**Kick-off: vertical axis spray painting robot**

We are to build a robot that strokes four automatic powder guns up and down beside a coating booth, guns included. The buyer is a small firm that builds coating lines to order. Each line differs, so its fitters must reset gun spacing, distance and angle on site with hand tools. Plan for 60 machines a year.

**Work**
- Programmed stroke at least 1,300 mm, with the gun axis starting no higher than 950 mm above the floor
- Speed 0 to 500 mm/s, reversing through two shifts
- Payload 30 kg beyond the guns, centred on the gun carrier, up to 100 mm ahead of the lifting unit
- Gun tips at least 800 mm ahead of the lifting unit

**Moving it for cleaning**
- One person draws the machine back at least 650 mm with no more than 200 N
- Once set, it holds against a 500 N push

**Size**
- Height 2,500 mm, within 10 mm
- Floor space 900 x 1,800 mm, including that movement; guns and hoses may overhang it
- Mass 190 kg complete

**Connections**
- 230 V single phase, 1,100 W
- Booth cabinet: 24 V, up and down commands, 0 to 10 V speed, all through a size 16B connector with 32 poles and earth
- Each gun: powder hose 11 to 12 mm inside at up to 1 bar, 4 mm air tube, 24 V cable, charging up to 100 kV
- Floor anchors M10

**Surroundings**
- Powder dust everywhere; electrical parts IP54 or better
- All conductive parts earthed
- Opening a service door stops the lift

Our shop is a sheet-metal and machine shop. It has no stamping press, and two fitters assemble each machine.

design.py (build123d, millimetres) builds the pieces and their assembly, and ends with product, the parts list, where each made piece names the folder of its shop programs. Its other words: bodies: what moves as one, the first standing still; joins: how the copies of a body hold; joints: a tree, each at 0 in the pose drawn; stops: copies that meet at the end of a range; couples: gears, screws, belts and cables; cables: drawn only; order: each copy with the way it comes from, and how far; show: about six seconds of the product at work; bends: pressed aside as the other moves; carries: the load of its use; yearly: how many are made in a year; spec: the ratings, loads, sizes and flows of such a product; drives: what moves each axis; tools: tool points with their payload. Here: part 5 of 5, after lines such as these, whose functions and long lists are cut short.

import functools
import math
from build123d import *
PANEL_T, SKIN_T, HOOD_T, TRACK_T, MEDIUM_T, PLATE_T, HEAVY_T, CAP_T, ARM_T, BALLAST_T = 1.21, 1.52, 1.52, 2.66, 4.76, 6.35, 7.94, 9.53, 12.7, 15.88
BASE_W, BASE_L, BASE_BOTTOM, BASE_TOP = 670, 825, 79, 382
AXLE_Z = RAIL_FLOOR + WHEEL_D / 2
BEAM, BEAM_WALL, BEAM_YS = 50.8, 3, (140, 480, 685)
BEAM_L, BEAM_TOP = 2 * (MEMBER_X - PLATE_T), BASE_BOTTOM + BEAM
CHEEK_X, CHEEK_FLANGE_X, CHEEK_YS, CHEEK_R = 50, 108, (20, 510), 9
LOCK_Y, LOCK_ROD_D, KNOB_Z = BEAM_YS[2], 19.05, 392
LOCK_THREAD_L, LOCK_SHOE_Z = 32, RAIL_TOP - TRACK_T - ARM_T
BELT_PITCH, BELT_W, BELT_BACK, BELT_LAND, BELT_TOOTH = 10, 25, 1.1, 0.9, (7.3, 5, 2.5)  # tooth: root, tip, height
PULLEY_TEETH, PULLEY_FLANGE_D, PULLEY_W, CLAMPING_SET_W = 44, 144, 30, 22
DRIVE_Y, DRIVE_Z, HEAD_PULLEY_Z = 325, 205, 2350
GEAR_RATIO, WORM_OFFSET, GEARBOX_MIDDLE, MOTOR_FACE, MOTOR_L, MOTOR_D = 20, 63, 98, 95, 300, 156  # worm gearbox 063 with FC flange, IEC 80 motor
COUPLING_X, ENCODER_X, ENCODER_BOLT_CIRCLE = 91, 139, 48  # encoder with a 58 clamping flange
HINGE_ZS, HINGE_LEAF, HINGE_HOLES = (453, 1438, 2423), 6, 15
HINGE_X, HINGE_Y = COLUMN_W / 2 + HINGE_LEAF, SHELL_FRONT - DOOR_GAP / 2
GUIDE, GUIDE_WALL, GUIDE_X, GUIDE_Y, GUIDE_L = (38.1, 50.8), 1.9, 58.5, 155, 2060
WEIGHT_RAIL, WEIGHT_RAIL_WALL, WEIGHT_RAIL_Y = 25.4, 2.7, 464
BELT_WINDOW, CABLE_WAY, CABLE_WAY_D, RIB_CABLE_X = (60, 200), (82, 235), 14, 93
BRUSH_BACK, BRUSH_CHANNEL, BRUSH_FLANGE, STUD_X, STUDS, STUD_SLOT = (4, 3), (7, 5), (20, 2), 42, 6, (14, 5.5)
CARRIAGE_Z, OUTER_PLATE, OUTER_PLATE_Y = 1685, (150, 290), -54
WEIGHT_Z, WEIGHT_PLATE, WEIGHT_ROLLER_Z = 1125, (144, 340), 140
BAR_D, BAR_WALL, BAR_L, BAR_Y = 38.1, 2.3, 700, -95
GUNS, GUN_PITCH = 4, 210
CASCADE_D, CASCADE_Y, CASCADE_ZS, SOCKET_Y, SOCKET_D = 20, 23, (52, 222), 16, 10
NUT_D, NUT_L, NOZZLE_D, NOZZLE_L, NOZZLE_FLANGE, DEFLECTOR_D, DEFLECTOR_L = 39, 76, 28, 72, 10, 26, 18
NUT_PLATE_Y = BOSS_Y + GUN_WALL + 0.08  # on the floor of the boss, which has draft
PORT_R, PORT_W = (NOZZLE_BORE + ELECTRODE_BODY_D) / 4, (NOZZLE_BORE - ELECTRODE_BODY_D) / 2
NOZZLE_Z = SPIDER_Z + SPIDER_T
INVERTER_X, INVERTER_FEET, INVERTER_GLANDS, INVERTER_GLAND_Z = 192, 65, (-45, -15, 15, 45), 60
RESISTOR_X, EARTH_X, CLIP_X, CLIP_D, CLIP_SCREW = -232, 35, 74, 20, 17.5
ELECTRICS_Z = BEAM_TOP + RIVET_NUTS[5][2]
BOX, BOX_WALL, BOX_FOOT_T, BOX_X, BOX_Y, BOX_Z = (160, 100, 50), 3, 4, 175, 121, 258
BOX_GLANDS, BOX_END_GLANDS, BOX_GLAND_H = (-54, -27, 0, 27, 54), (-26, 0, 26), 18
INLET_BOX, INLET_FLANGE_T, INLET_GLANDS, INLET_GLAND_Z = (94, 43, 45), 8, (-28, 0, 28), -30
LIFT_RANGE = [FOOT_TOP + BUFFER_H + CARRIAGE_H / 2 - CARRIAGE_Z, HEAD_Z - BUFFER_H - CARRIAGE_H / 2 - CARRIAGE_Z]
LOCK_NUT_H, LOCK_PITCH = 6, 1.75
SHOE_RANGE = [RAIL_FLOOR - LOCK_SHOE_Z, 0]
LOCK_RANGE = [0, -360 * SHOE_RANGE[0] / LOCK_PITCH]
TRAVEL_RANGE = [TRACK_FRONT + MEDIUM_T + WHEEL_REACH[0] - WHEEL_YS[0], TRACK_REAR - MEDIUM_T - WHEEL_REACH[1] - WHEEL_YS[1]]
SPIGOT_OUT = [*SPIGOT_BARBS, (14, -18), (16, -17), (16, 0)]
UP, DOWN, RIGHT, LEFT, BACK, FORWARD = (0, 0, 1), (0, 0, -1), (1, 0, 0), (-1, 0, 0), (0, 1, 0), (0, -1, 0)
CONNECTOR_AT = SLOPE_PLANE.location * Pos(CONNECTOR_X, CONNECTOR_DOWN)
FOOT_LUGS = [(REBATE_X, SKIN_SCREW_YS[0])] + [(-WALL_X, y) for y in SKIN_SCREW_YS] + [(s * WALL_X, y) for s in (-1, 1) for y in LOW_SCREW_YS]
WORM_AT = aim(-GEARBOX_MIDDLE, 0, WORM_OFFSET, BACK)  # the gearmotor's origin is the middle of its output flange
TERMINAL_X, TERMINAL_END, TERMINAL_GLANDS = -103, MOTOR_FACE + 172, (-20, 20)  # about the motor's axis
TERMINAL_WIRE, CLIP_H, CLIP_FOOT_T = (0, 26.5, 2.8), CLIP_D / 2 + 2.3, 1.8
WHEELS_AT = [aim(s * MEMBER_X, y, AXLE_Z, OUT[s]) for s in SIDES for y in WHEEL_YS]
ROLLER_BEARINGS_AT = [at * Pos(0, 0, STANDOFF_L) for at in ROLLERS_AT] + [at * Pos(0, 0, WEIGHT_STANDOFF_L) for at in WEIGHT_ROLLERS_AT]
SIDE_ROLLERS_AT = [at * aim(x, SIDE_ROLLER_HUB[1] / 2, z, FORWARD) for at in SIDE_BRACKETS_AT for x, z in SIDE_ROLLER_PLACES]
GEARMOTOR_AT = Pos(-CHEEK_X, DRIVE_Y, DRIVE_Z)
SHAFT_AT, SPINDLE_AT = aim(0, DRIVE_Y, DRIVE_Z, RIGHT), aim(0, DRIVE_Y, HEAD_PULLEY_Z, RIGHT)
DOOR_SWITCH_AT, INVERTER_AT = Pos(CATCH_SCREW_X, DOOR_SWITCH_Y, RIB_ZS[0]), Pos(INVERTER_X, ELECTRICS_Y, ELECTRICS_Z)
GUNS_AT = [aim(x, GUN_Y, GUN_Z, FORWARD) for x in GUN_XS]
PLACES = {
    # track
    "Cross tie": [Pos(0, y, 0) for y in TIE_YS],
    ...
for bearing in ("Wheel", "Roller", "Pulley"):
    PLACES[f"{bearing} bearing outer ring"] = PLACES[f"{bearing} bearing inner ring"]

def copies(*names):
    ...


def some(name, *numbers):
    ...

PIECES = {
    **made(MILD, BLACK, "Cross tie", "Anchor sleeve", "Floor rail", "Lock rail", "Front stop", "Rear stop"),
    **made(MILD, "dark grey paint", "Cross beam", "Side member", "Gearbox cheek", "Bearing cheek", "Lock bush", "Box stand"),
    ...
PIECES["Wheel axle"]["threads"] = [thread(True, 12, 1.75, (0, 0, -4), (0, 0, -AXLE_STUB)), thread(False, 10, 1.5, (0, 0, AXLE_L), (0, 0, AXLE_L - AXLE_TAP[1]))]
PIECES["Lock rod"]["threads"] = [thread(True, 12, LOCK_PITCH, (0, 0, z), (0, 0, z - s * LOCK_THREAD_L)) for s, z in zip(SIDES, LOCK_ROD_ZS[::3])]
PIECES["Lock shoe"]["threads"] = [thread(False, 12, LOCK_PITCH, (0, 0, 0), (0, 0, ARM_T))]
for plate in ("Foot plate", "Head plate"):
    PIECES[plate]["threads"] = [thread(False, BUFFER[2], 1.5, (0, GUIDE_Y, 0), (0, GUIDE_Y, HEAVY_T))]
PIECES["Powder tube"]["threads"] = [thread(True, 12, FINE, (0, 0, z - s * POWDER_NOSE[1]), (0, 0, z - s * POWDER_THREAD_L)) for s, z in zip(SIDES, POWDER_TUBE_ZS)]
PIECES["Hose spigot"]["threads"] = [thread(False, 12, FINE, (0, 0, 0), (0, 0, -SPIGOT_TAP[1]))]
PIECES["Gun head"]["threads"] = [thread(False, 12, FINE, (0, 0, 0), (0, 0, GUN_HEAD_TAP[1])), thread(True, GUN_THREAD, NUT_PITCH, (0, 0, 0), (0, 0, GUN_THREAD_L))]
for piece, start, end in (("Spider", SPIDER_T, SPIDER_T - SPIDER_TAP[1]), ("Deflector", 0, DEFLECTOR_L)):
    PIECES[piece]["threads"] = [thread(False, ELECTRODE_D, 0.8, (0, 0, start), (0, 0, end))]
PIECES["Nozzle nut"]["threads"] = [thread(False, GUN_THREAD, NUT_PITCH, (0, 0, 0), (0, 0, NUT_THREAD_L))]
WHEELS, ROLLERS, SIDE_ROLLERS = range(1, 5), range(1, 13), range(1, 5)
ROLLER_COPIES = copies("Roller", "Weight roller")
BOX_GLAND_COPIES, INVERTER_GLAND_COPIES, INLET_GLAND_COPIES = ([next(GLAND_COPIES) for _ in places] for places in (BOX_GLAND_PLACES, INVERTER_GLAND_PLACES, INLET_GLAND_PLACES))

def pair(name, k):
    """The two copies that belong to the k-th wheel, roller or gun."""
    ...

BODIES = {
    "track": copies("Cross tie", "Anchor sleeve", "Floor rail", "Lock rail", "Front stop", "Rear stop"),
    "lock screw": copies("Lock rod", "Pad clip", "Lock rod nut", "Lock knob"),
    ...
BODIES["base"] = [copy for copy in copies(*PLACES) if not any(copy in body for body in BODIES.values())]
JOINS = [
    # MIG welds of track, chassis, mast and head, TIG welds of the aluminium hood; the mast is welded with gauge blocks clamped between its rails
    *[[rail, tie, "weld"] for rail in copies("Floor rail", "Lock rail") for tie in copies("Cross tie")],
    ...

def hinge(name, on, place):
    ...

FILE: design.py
JOINTS = [
    {"name": "travel", "type": "slide", "on": "track", "moves": "base", "at": [0, BASE_L / 2, AXLE_Z], "axis": BACK, "range": TRAVEL_RANGE, "after": {"lock": 720}, "holds_by": ["Lock shoe-1", "Lock rail-1"]},
    {"name": "lock", "type": "hinge", "on": "base", "moves": "lock screw", "at": [0, LOCK_Y, BEAM_TOP], "axis": UP, "range": LOCK_RANGE},
    {"name": "lock shoe", "type": "slide", "on": "base", "moves": "lock shoe", "at": [0, LOCK_Y, LOCK_SHOE_Z], "axis": UP, "range": SHOE_RANGE},
    {"name": "lift", "type": "slide", "on": "base", "moves": "carriage", "at": [0, GUIDE_Y, CARRIAGE_Z], "axis": UP, "range": LIFT_RANGE},
    {"name": "counterweight", "type": "slide", "on": "base", "moves": "counterweight", "at": [0, WEIGHT_RAIL_Y, WEIGHT_Z], "axis": UP, "range": [-LIFT_RANGE[1], -LIFT_RANGE[0]]},
    {"name": "door", "type": "hinge", "on": "base", "moves": "door", "at": [HINGE_X, HINGE_Y, HINGE_ZS[1]], "axis": UP, "range": [0, 180], "holds_by": ["Door catch-1", "Door-1"]},
    hinge("drive shaft", "base", SHAFT_AT), hinge("rotor", "base", GEARMOTOR_AT * WORM_AT), hinge("head pulley", "base", SPINDLE_AT),
    *[hinge(f"wheel {k}", "base", PLACES["Wheel"][k - 1]) for k in WHEELS],
    *[hinge(f"roller {k}", "carriage" if k <= 8 else "counterweight", ROLLER_BEARINGS_AT[k - 1]) for k in ROLLERS],
    *[hinge(f"side roller {k}", "carriage", SIDE_ROLLERS_AT[k - 1]) for k in SIDE_ROLLERS],
]

COUPLES = [
    {"follows": "drive shaft", "drive": "lift", "ratio": -360 / (PULLEY_TEETH * BELT_PITCH), "between": ["Drive pulley-1", "Belt clamp-1"], "belt": "Belt-1"},
    {"follows": "rotor", "drive": "drive shaft", "ratio": GEAR_RATIO, "between": ["Worm-1", "Worm wheel-1"], "unit": True},
    {"follows": "lock shoe", "drive": "lock", "ratio": -LOCK_PITCH / 360, "between": ["Lock shoe-1", "Lock rod-1"]},
    {"follows": "head pulley", "drive": "drive shaft", "ratio": 1, "between": ["Head pulley-1", "Drive pulley-1"], "belt": "Belt-1"},
    {"follows": "counterweight", "drive": "drive shaft", "ratio": PULLEY_TEETH * BELT_PITCH / 360, "between": ["Splice bar-1", "Drive pulley-1"], "belt": "Belt-1"},
    *[{"follows": f"wheel {k}", "drive": "travel", "between": [f"Wheel-{k}", f"Floor rail-{(k + 1) // 2}"], "friction": True} for k in WHEELS],
    *[{"follows": f"roller {k}", "drive": "lift", "between": [f"Roller-{k}", f"Guide rail-{(k + 3) // 4}"], "friction": True} for k in ROLLERS[:8]],
    *[{"follows": f"side roller {k}", "drive": "lift", "between": [f"Side roller-{k}", f"Guide rail-{2 - k % 2}"], "friction": True} for k in SIDE_ROLLERS],
    *[{"follows": f"roller {k + 8}", "drive": "counterweight", "between": [f"Weight roller-{k}", f"Weight rail-{(k + 1) // 2}"], "friction": True} for k in ROLLERS[:4]],
]


def cable(body, d, finish, *corners):
    """A cable along straight runs, bent round each corner at three and a half diameters."""
    points = [Vector(p) for p in corners]
    ways = [(b - a).normalized() for a, b in zip(points, points[1:])]
    through = [(points[0], ways[0])]
    for point, a, b in zip(points[1:], ways, ways[1:]):
        reach = max(3.5 * d * math.tan(math.radians(a.get_angle(b)) / 2), d)
        through += [(point - a * reach, a), (point + b * reach, b)]
    through.append((points[-1], ways[-1]))
    return {"d": d, "finish": finish, "through": [[body, list(point), list(way)] for point, way in through]}


def inlet(k):
    """From the back of the connector's insert, out through a gland of its box."""
    return [(CONNECTOR_AT * Pos(INLET_GLANDS[k], y, z)).position for y, z in ((-14, -12), (1, INLET_GLAND_Z), (88, INLET_GLAND_Z))]


def to_inverter(k, y):
    x, z = INVERTER_X + INVERTER_GLANDS[k], ELECTRICS_Z + INVERTER_GLAND_Z
    return [(x, y, z), (x, BEAM_YS[2] - 20, z)]


def to_motor(k, y):
    x, z = TERMINAL_X - GEARBOX_MIDDLE - CHEEK_X, DRIVE_Z + WORM_OFFSET + TERMINAL_GLANDS[k]
    return [(x, y, z), (x, DRIVE_Y + TERMINAL_END, z)]


def to_resistor(side, y):
    x, z = RESISTOR_X + 18 * side, ELECTRICS_Z + 15
    return [(x, y, z), (x, BEAM_YS[2] - 10, z)]


def to_board(k, y):
    """Forward from that y, and in through a gland of the box to its plug on the board."""
    corner, end = ((PLACES["Cable gland"][k] * Pos(0, 0, z)).position for z in (58 if k < len(BOX_GLANDS) else 38, -16))
    return [(corner.X, y, corner.Z), corner, end]


def clipped(u, v):
    """Forward through both cable clips, that far from their middle."""
    return [(CLIP_X + u, y, ELECTRICS_Z + CLIP_H + v) for y in (BEAM_YS[2] + 60, BEAM_YS[1] - 40)]


def from_switch(k):
    return [(PLACES["Proximity switch"][k] * Pos(0, 0, z)).position for z in (45, 64)]


def in_gun(at, *points):
    return [(at * Pos(point)).position for point in points]


# Supply rails, all from the booth's cabinet through the connector on the base; J1 to J9 are coded plugs on the interface board:
#   230 V AC, 10 A fuse and contactor: inverter, 5.8 A out, 8.7 A peak -> motor in delta, 3.3 A (4 x 1.5 screened); chopper -> braking resistor (2 x 1.5)
#   24 V DC, 2 A (J1, 20 x 0.25 with J8): fuse F1 -> encoder (J4), lower and upper limit switch (J5, J6), door switch (J7), the resistor's thermostat (J9).
#     Their signals go back to the cabinet; an open thermostat drops the mains contactor. The lower limit switch is also the reference.
#   Commands, J1 -> J2 (12 x 0.25) -> inverter: UP, DOWN and SPEED (0-10 V); its READY contact goes back the same way.
#     Both limit switches also act on the inverter's own limit inputs, which stop that direction within 30 of the 50 mm before the buffer.
#   Stop circuit (J8): both outputs of the door switch, with stop buttons and fence, trip the cabinet's safety relay, which latches until it is reset.
#     Its contacts take 24 V from J8 and feed STOP1 and STOP2 -> J2 -> both safe-torque-off inputs, and BRAKE_IN -> fuse F2 -> relay K1 -> brake coil, 1 A (J3).
#     K1 is worked from STOP2 through the inverter's brake contact, and the cabinet reads BRAKE back. A 39 V clamp lets the brake close in about 40 ms.
#   Earth, 4 mm2: connector -> stud on the chassis -> bare seats of mast, hood and covers; a strap to the door, brushes on bare strips of the rails to carriage and counterweight
#   Guns: 24 V, 0.5 A from their own controllers at each gun's socket -> cascade -> sprung contact -> ring -> pin -> electrode; the return is the earthed work.
#     The earth core of each gun's cable is wired to its nut plate, and so bonds holder, stem, crossbar and carriage.
EARTH_WIRES = [(at * Pos(TERMINAL_WIRE)).position for at in PLACES["Earth terminal"]]
CABLES = [
    cable("base", 8, "grey rubber", *inlet(2), *to_inverter(3, 790)),  # mains
    cable("base", 9, "orange rubber", *to_inverter(2, 785)[::-1], *to_motor(0, 785)),  # motor
    cable("base", 6, "white rubber", *to_inverter(1, 768)[::-1], *to_resistor(-1, 768)),  # braking resistor
    cable("base", 4, "white rubber", *to_resistor(1, 735)[::-1], *clipped(-7, 1), (67, 300, 145), *to_board(0, 190)),  # its thermostat
    cable("base", 8, "grey rubber", *to_inverter(0, 748)[::-1], *clipped(4.5, 3.5), (78, 300, 147), *to_board(1, 190)),  # inverter control
    cable("base", 6, "black rubber", *to_motor(1, 755)[::-1], (-110, 755, 175), *clipped(-3, 6), (72, 370, 160), *to_board(2, 190)),  # brake
    cable("base", 9.5, "grey rubber", *inlet(1), (CLIP_X, 803, ELECTRICS_Z + CLIP_H - 5), *clipped(0, -5), (105, 330, 134), *to_board(3, 190)),  # control, 24 V and stop circuit
    cable("base", 6, "black rubber", (ENCODER_X + 30, DRIVE_Y, DRIVE_Z - 40), (ENCODER_X + 30, DRIVE_Y, 138), *to_board(4, 190)),  # encoder
    cable("base", 4, "black rubber", *from_switch(0), (84, 237.5, 440), (84, 237.5, BOX_Z + BOX_END_GLANDS[0]), *to_board(5, 165)),  # lower limit switch
    cable("base", 4, "black rubber", *from_switch(1), (RIB_CABLE_X, 237.5, 2200), (RIB_CABLE_X, 237.5, 1000), (79, 235, 450), (79, 235, BOX_Z), *to_board(6, 165)),  # upper limit switch
    cable("base", 4, "yellow rubber", *[(DOOR_SWITCH_AT * Pos(-3, y, 14)).position for y in (12, 37.5)], (RIB_CABLE_X, 232.5, 1000), (84, 232.5, 450),
          (84, 232.5, BOX_Z + BOX_END_GLANDS[2]), *to_board(7, 165)),  # door switch
    cable("base", 4, "#9bb520 rubber", *inlet(0), (EARTH_X, 803, EARTH_WIRES[0].Z), EARTH_WIRES[0]),  # earth
    {"d": 4, "finish": "#9bb520 rubber", "through": [["base", list(EARTH_WIRES[1]), BACK], ["base", list(EARTH_WIRES[1] + Vector(-12, 22, 24)), (-0.6, 0, 0.8)], ["door", list(EARTH_WIRES[2]), UP]]},  # earth strap, with slack for the door
    *[cable("carriage", 3, "black rubber", *in_gun(at, (0, SOCKET_Y, 12), (0, SOCKET_Y + 2, CASCADE_ZS[0]))) for at in GUNS_AT],
    *[cable("carriage", 1.5, "#9bb520 rubber", *in_gun(at, (3, SOCKET_Y, 12), (7.5, SOCKET_Y - 2, 30), (7.5, NUT_PLATE_Y + MEDIUM_T, 30))) for at in GUNS_AT],  # earth
]


def put(names, way, travel):
    return [{"put": names, "from": list(way), "travel": travel}]


def along(names, travel, sign=1):
    """Steps for copies that each come along their own z, from the head's side; sign -1 is from the other."""
    ways = {}
    for copy in names:
        name, _, k = copy.rpartition("-")
        ways.setdefault(tuple(round(sign * v, 4) + 0 for v in PLACES[name][int(k) - 1].z_axis.direction), []).append(copy)
    return [{"put": group, "from": list(way), "travel": travel} for way, group in ways.items()]


def fit(name, travel=60, sign=1):
    return along(copies(name), travel, sign)


def first(*names):
    return [{"put": list(names)}]


def group(name, steps, **move):
    """Built aside, then put in as one."""
    return [{"group": name, "steps": steps}, {"put": ["@" + name], **move}]


def lowered(name, steps, travel):
    return group(name, steps, **{"from": list(UP), "travel": travel})


def bearings_in(name, numbers, sign):
    return [step for k in numbers for step in along([f"{name} bearing inner ring-{k}", f"{name} bearing outer ring-{k}"], 60, sign)]


def wheel_steps(k):
    steps = first(f"Wheel-{k}") + bearings_in("Wheel", (2 * k - 1, 2 * k), 1) + along([f"Wheel bore circlip-{k}"], 40)
    return group(f"wheel {k}", steps, **{"from": list(WHEELS_AT[k - 1].z_axis.direction), "travel": 90})


def roller_steps(k):
    """Eccentric, stand-off and roller go on their bolt."""
    standoff, bolt = copies("Standoff", "Weight standoff")[k - 1], copies("Roller bolt", "Weight roller bolt")[k - 1]
    steps = first(ROLLER_COPIES[k - 1]) + bearings_in("Roller", (2 * k, 2 * k - 1), -1) + along([f"Roller circlip-{k}"], 40, -1) + along([bolt], 130) + along([standoff], 110, -1)
    way = list(ROLLER_BEARINGS_AT[k - 1].z_axis.direction)
    return along([f"Eccentric-{k}"], 30, -1) + group(f"roller {k}", steps, **{"from": way, "travel": 60}) + along([f"Roller nut-{k}"], 30)


def half_steps(k):
    return first(f"Carriage half-{k}") + [step for n in range(4 * k - 3, 4 * k + 1) for step in roller_steps(n)]


def striker_steps(k):
    """The lower (1) or upper (2) block of the carriage, with its two side rollers."""
    steps = first(f"Carriage block-{k + 1}") + along([f"Side roller bracket-{k}"], 40, -1) + along(pair("Side bracket screw", k), 40)
    for n in (2 * k - 1, 2 * k):
        steps += (along([f"Eccentric-{len(ROLLERS) + n}"], 20, -1) + along([f"Side roller bolt-{n}"], 60) + along([f"Side roller washer-{n}"], 50)
                  + along([f"Side roller-{n}", f"Side roller hub-{n}"], 50) + along([f"Roller nut-{len(ROLLERS) + n}"], 20))
    return group(f"striker {k}", steps, **{"from": list(RIGHT), "travel": 80})


def wall_steps(k, name, way):
    return group(name.lower(), first(f"{name}-1") + put([f"Cover angle-{k}"], -Vector(way), 30), **{"from": list(way), "travel": 150})


def panel_nuts(k):
    """The six clinch nuts round the k-th opening."""
    return along(copies("Panel nut")[6 * k:6 * k + 6], 20)


def earth_steps(k):
    return [step for name in ("Earth stud", "Earth terminal", "Earth nut") for step in along([f"{name}-{k}"], 30)]


def guard_steps(k):
    return group(f"guard {k}", first(f"Pulley guard-{k}") + along(pair("Guard nut", k), 20), **{"from": list(DOWN), "travel": 320})


def end_steps(k):
    """Buffer and switch of the foot (1) or the head (2)."""
    return (along([f"Buffer stud-{k}", f"Buffer rubber-{k}"], 60)
            + along([f"Switch bracket-{k}"], 60) + along(pair("Switch bracket screw", k), 40)
            + group(f"switch {k}", first(f"Proximity switch-{k}") + along([f"Switch nut-{2 * k}"], 40, -1), **{"from": list(RIGHT), "travel": 60}) + along([f"Switch nut-{2 * k - 1}"], 20))


def skin_steps(k, name, way):
    studs = slice(STUDS * (k - 1), STUDS * k)
    steps = first(f"{name}-1") + along(copies("Lip stud")[studs], 30, -1) + put([f"Brush holder-{k}", f"Slot brush-{k}"], BACK, 30) + along(copies("Lip nut")[studs], 30)
    return group(name.lower(), steps, **{"from": list(way), "travel": 200})


def gun_steps(k):
    own = lambda name: [f"{name}-{k}"]
    steps = (first(*own("Left gun shell")) + put(own("Gun nut plate") + own("Gun socket") + own("Cascade") + own("Air tube"), RIGHT, 40) + put(own("Right gun shell"), RIGHT, 40) + along(own("Gun barrel"), 230)
             + group(f"powder way {k}", first(*own("Gun head")) + along(own("Powder tube"), 30, -1), **{"from": list(FORWARD), "travel": 410}) + along(own("Hose spigot"), 30, -1)
             + group(f"electrode {k}", first(*own("Spider")) + along(own("Spider seal"), 30, -1) + along(own("Contact ring"), 30, -1) + along(own("Contact pin"), 20) + along(own("Electrode"), 30),
                     **{"from": list(FORWARD), "travel": 30})
             + along(own("Nozzle"), 130) + along(own("Nozzle nut"), 180) + along(own("Deflector"), 40)
             + put(own("Gun holder"), DOWN, 40) + along(pair("Gun screw", k), 30) + put(own("Gun stem"), BACK, 40) + along(own("Swivel screw"), 40))
    return group(f"gun {k}", steps, **{"from": list(FORWARD), "travel": 130})


ORDER = [
    *first(*copies("Anchor sleeve")), *put(copies("Cross tie"), UP, 40), *put(copies("Floor rail", "Lock rail"), UP, 80), *put(copies("Front stop", "Rear stop"), UP, 80),
    *lowered("chassis", [
        *first(*copies("Cross beam")), *put(["Side member-1"], LEFT, 50), *put(["Side member-2"], RIGHT, 50), *put(copies("Gearbox cheek", "Bearing cheek", "Lock bush"), UP, 80), *put(["Box stand-1"], FORWARD, 120),
        *fit("Foot nut", 20), *fit("Flange bearing nut", 20), *fit("Hook nut", 30), *fit("Electrics nut", 30), *earth_steps(1),
        *fit("Wheel axle"), *fit("Axle nut", 30), *[step for k in WHEELS for step in wheel_steps(k)], *fit("Wheel circlip", 40),
        *put(copies("Inverter", "Braking resistor"), UP, 300), *fit("Cable clip"), *along(some("Electrics screw", 1, 2, 3, 5, 6, 7), 250), *along(some("Electrics screw", 4, 8), 60),
        *along(INVERTER_GLAND_COPIES, 60),
        *lowered("drive pulley", [*first("Drive pulley-1"), *fit("Clamping set")], 300),
        *group("drive shaft", [*first("Drive shaft-1"), *fit("Shaft key", 20), *put(["Shaft circlip-2"], RIGHT, 200), *put(["Shaft circlip-3"], RIGHT, 120)], **{"from": list(LEFT), "travel": 340}),
        *along(copies("Flange bearing housing", "Flange bearing ring"), 70), *fit("Flange bearing washer"), *fit("Flange bearing bolt"),
        {"put": copies("Gearbox case", "Worm wheel", "Worm", "Motor stator", "Motor rotor", "Motor brake", "Motor cowl"), "path": [[-171, 0, 0], [0, 0, 300]]},
        {"put": pair("Gearbox screw", 1), "path": [[40, 0, 0], [0, 0, 200]]}, {"put": pair("Gearbox screw", 2), "path": [[40, 0, 0], [0, 0, -150]]},
        {"put": pair("Gearbox nut", 1), "path": [[-20, 0, 0], [0, 0, 40], [0, -450, 0]]}, {"put": pair("Gearbox nut", 2), "path": [[-20, 0, 0], [0, 0, -150]]},
        *put(["Shaft circlip-1"], LEFT, 40), *fit("Grub screw", 20), *guard_steps(1), *guard_steps(2), *fit("Guard screw"), *fit("Encoder coupling"),
        *group("encoder", [*first("Encoder bracket-1"), *along(copies("Encoder body", "Encoder shaft"), 50), *fit("Encoder screw", 30)], **{"from": list(RIGHT), "travel": 80}),
        *fit("Encoder bracket screw"),
        *group("board box", [*first("Board box-1"), *along(BOX_GLAND_COPIES, 30)], **{"from": list(FORWARD), "travel": 120}),
        *fit("Box screw"), *fit("Interface board"), *fit("Board screw"), *fit("Box lid"), *fit("Lid screw"),
    ], 150),
    *put(["Lock shoe-1"], BACK, 540), *put(["Lock pad-1"], BACK, 540), *fit("Lock rod", 150), *put(["Pad clip-1"], BACK, 540),
    *put(["Hook-1"], FORWARD, 520), *put(["Hook-2"], BACK, 520), *fit("Hook screw"),
    *lowered("hood", [
        *first("Hood-1"), *wall_steps(1, "Front wall", FORWARD), *wall_steps(2, "Rear wall", BACK), *panel_nuts(0), *panel_nuts(1), *panel_nuts(3), *fit("Cover nut", 20),
        *group("inlet box", [*first("Inlet box-1"), *along(INLET_GLAND_COPIES, 30)], **{"from": list(-CONNECTOR_AT.z_axis.direction), "travel": 40}),
        *along(copies("Connector housing", "Connector insert"), 50), *fit("Connector screw", 40),
    ], 400),
    *put(["Lock rod nut-1"], UP, 50), *fit("Lock knob"),
    *lowered("mast", [
        *first("Foot plate-1"), *put(copies("Lug")[:len(FOOT_LUGS)], UP, 60), *put(copies("Guide rail", "Weight rail"), UP, 60), *put(copies("Guide cap", "Weight rail cap"), UP, 40),
        *put(copies("Left rib"), LEFT, 80), *put(copies("Right rib"), RIGHT, 80), *put(copies("Rib tie"), UP, 40), *earth_steps(2), *fit("Rail nut", 30),
    ], 60),
    *fit("Foot screw"), *fit("Cable bush", 30), *end_steps(1), *along(copies("Weight buffer stud", "Weight buffer rubber"), 60), *fit("Parking bolt", 150),
    *lowered("carriage", [
        *half_steps(1), *striker_steps(1), *striker_steps(2),
        *put(["Carriage block-1"] + copies("Blade sleeve")[:3], RIGHT, 60), *put(["Blade-1"], RIGHT, 100), *put(["Blade-2"], RIGHT, 60), *put(copies("Blade sleeve")[3:], RIGHT, 60),
        *group("right half", half_steps(2) + fit("Earthing brush", 40) + fit("Brush nut", 30), **{"from": list(RIGHT), "travel": 80}), *fit("Carriage bolt", 100), *fit("Carriage nut"),
    ], 1000),
    *lowered("counterweight", [
        *first("Weight plate-1"), *[step for k in ROLLERS[8:] for step in roller_steps(k)], *fit("Weight brush", 90, -1), *fit("Ballast bolt", 120),
        *[step for copy in copies("Ballast plate") for step in put([copy], BACK, 120)], *fit("Ballast nut"),
    ], 1600),
    *lowered("head", [
        *first("Head plate-1"), *put(copies("Hanger") + copies("Lug")[len(FOOT_LUGS):], DOWN, 60), *end_steps(2), *fit("Tension screw", 180), *fit("Tension lock nut", 180),
        *group("head pulley", [*first("Head pulley-1"), *bearings_in("Pulley", (1, 2), 1), *fit("Pulley circlip"), *fit("Spindle", 120),
                               *put(["Spindle circlip-1"], LEFT, 60), *put(["Spindle circlip-2"], RIGHT, 60)], **{"from": list(DOWN), "travel": 120}),
    ], 220),
    *fit("Head screw"), *fit("Cap post"),
    {"put": ["Belt-1"], "in_place": "threaded"}, *fit("Belt clamp", 30), {"put": ["Splice bar-1"], "path": [[0, -10, 0], [0, 0, -300], [200, 0, 0]]}, *fit("Carriage clamp screw", 40), *fit("Weight clamp screw", 40),
    *group("rear shell", [*first("Rear shell-1"), *panel_nuts(4)], path=[[0, 120, 0], [0, 0, 80], [0, 120, 0]]),
    *fit("Shell screw"), *fit("Rail screw"), *put(["Hose arm-1"], LEFT, 60), *fit("Hose arm screw"), *fit("Long arm screw"),
    *skin_steps(2, "Right skin", RIGHT), *along(copies("Skin screw")[:4], 60), *put(["Door gasket-1"], RIGHT, 40), *fit("Door catch", 40), *fit("Door switch", 40), *fit("Catch screw", 30),
    *group("door", [
        *first("Door-1"), *fit("Door leaf nut", 30), *earth_steps(3), *put(copies("Fixed leaf", "Door leaf"), RIGHT, 30), *fit("Door leaf screw", 30), *put(["Handle-1"], RIGHT, 30), *fit("Handle screw", 30),
    ], **{"from": list(RIGHT), "travel": 80}),
    *fit("Fixed leaf screw"), {"put": copies("Fixed leaf nut"), "path": [[-12, 0, 0], [0, -140, 0], [-260, 0, 0]]},
    *skin_steps(1, "Left skin", LEFT), *along(copies("Skin screw")[4:], 60), *fit("Top cap"), *fit("Cap screw"),
    *group("motor cover", [*first("Motor cover-1"), *panel_nuts(2)], **{"from": list(LEFT), "travel": 240}), *fit("Cover screw"), *fit("Hood washer"), *fit("Hood screw"),
    *fit("Front panel"), *fit("Rear panel"), *fit("Side panel"), *fit("Ballast hatch"), *fit("Panel screw"),
    *fit("Outer plate"), *fit("Outer plate screw"), *put(copies("Bar clamp"), FORWARD, 60), *fit("Bar clamp screw"), *fit("Outer plate nut", 20),
    *fit("Crossbar", 450), *put(["Cross clamp-2"], LEFT, 320), *put(["Cross clamp-1"], LEFT, 100), *put(["Cross clamp-3"], RIGHT, 320), *put(["Cross clamp-4"], RIGHT, 100), *fit("Bar plug"),
    *[step for k in range(1, GUNS + 1) for step in gun_steps(k)], *fit("Pinch screw", 50), *fit("Cross clamp screw", 50), *fit("Stem screw", 30),
]

product = {
    "name": "Vertical reciprocator robot for four powder spray guns",
    "yearly": 60,
    "pieces": PIECES,
    "bodies": BODIES,
    "joins": JOINS,
    "joints": JOINTS,
    "stops": [
        {"joint": "travel", "at": TRAVEL_RANGE[0], "between": ["Wheel-1", "Front stop-1"]},
        {"joint": "travel", "at": TRAVEL_RANGE[1], "between": ["Wheel-2", "Rear stop-1"]},
        {"joint": "lift", "at": LIFT_RANGE[0], "between": ["Carriage block-2", "Buffer rubber-1"]},
        {"joint": "lift", "at": LIFT_RANGE[1], "between": ["Carriage block-3", "Buffer rubber-2"]},
        {"joint": "door", "at": 0, "between": ["Door-1", "Door catch-1"]},
        {"joint": "door", "at": 180, "between": ["Door leaf-2", "Fixed leaf-2"]},
        {"joint": "lock", "at": 0, "between": ["Lock shoe-1", "Lock rail-1"]},
        {"joint": "lock", "at": LOCK_RANGE[1], "between": ["Lock shoe-1", "Lock rail-1"]},
    ],
    "couples": COUPLES,
    "bends": [[f"Slot brush-{k}", f"Blade-{k}"] for k in (1, 2)],
    # 5.1 N m x 20 x 0.74 on a pitch radius of 70; the inverter gives one and a half times that
    "drives": [{"joint": "lift", "by": ["Motor stator-1", "Motor rotor-1"], "rated": 1070, "peak": 1600, "speed": 500, "brake": True}],
    "tools": [{"on": "Crossbar-1", "at": [0, BAR_Y, CARRIAGE_Z + BAR_D / 2], "payload_kg": 30}],
    "carries": [{"on": ["Crossbar-1"], "newtons": 300}],
    "cables": CABLES,
    "order": ORDER,
    "show": [
        {"move": {"lock": 720}, "seconds": 0.5},
        {"move": {"travel": -250}, "seconds": 1},
        {"move": {"lock": 0}, "seconds": 0.5},
        {"move": {"lift": 480}, "seconds": 1, "steady": True},
        {"move": {"lift": -1000}, "seconds": 3, "steady": True},
        {"move": {"lift": 0}, "seconds": 2, "steady": True},
    ],
    "spec": {
        "size": [None, None, 2500],
        "grams": 190000,
        "volts": 230,
        "watts": 1100,
        "ip": 54,  # of the electric parts; the base is open below
        # through each gun flows the air that carries the powder
        "flows": [{"of": "air", "bar": 1, "in": list((at * Pos(0, 0, SPIGOT_OUT[0][1] + 3)).position), "out": list((at * Pos(PORT_R, 0, NOZZLE_Z + NOZZLE_L - 3)).position), "bore": 5} for at in GUNS_AT],
    },
}
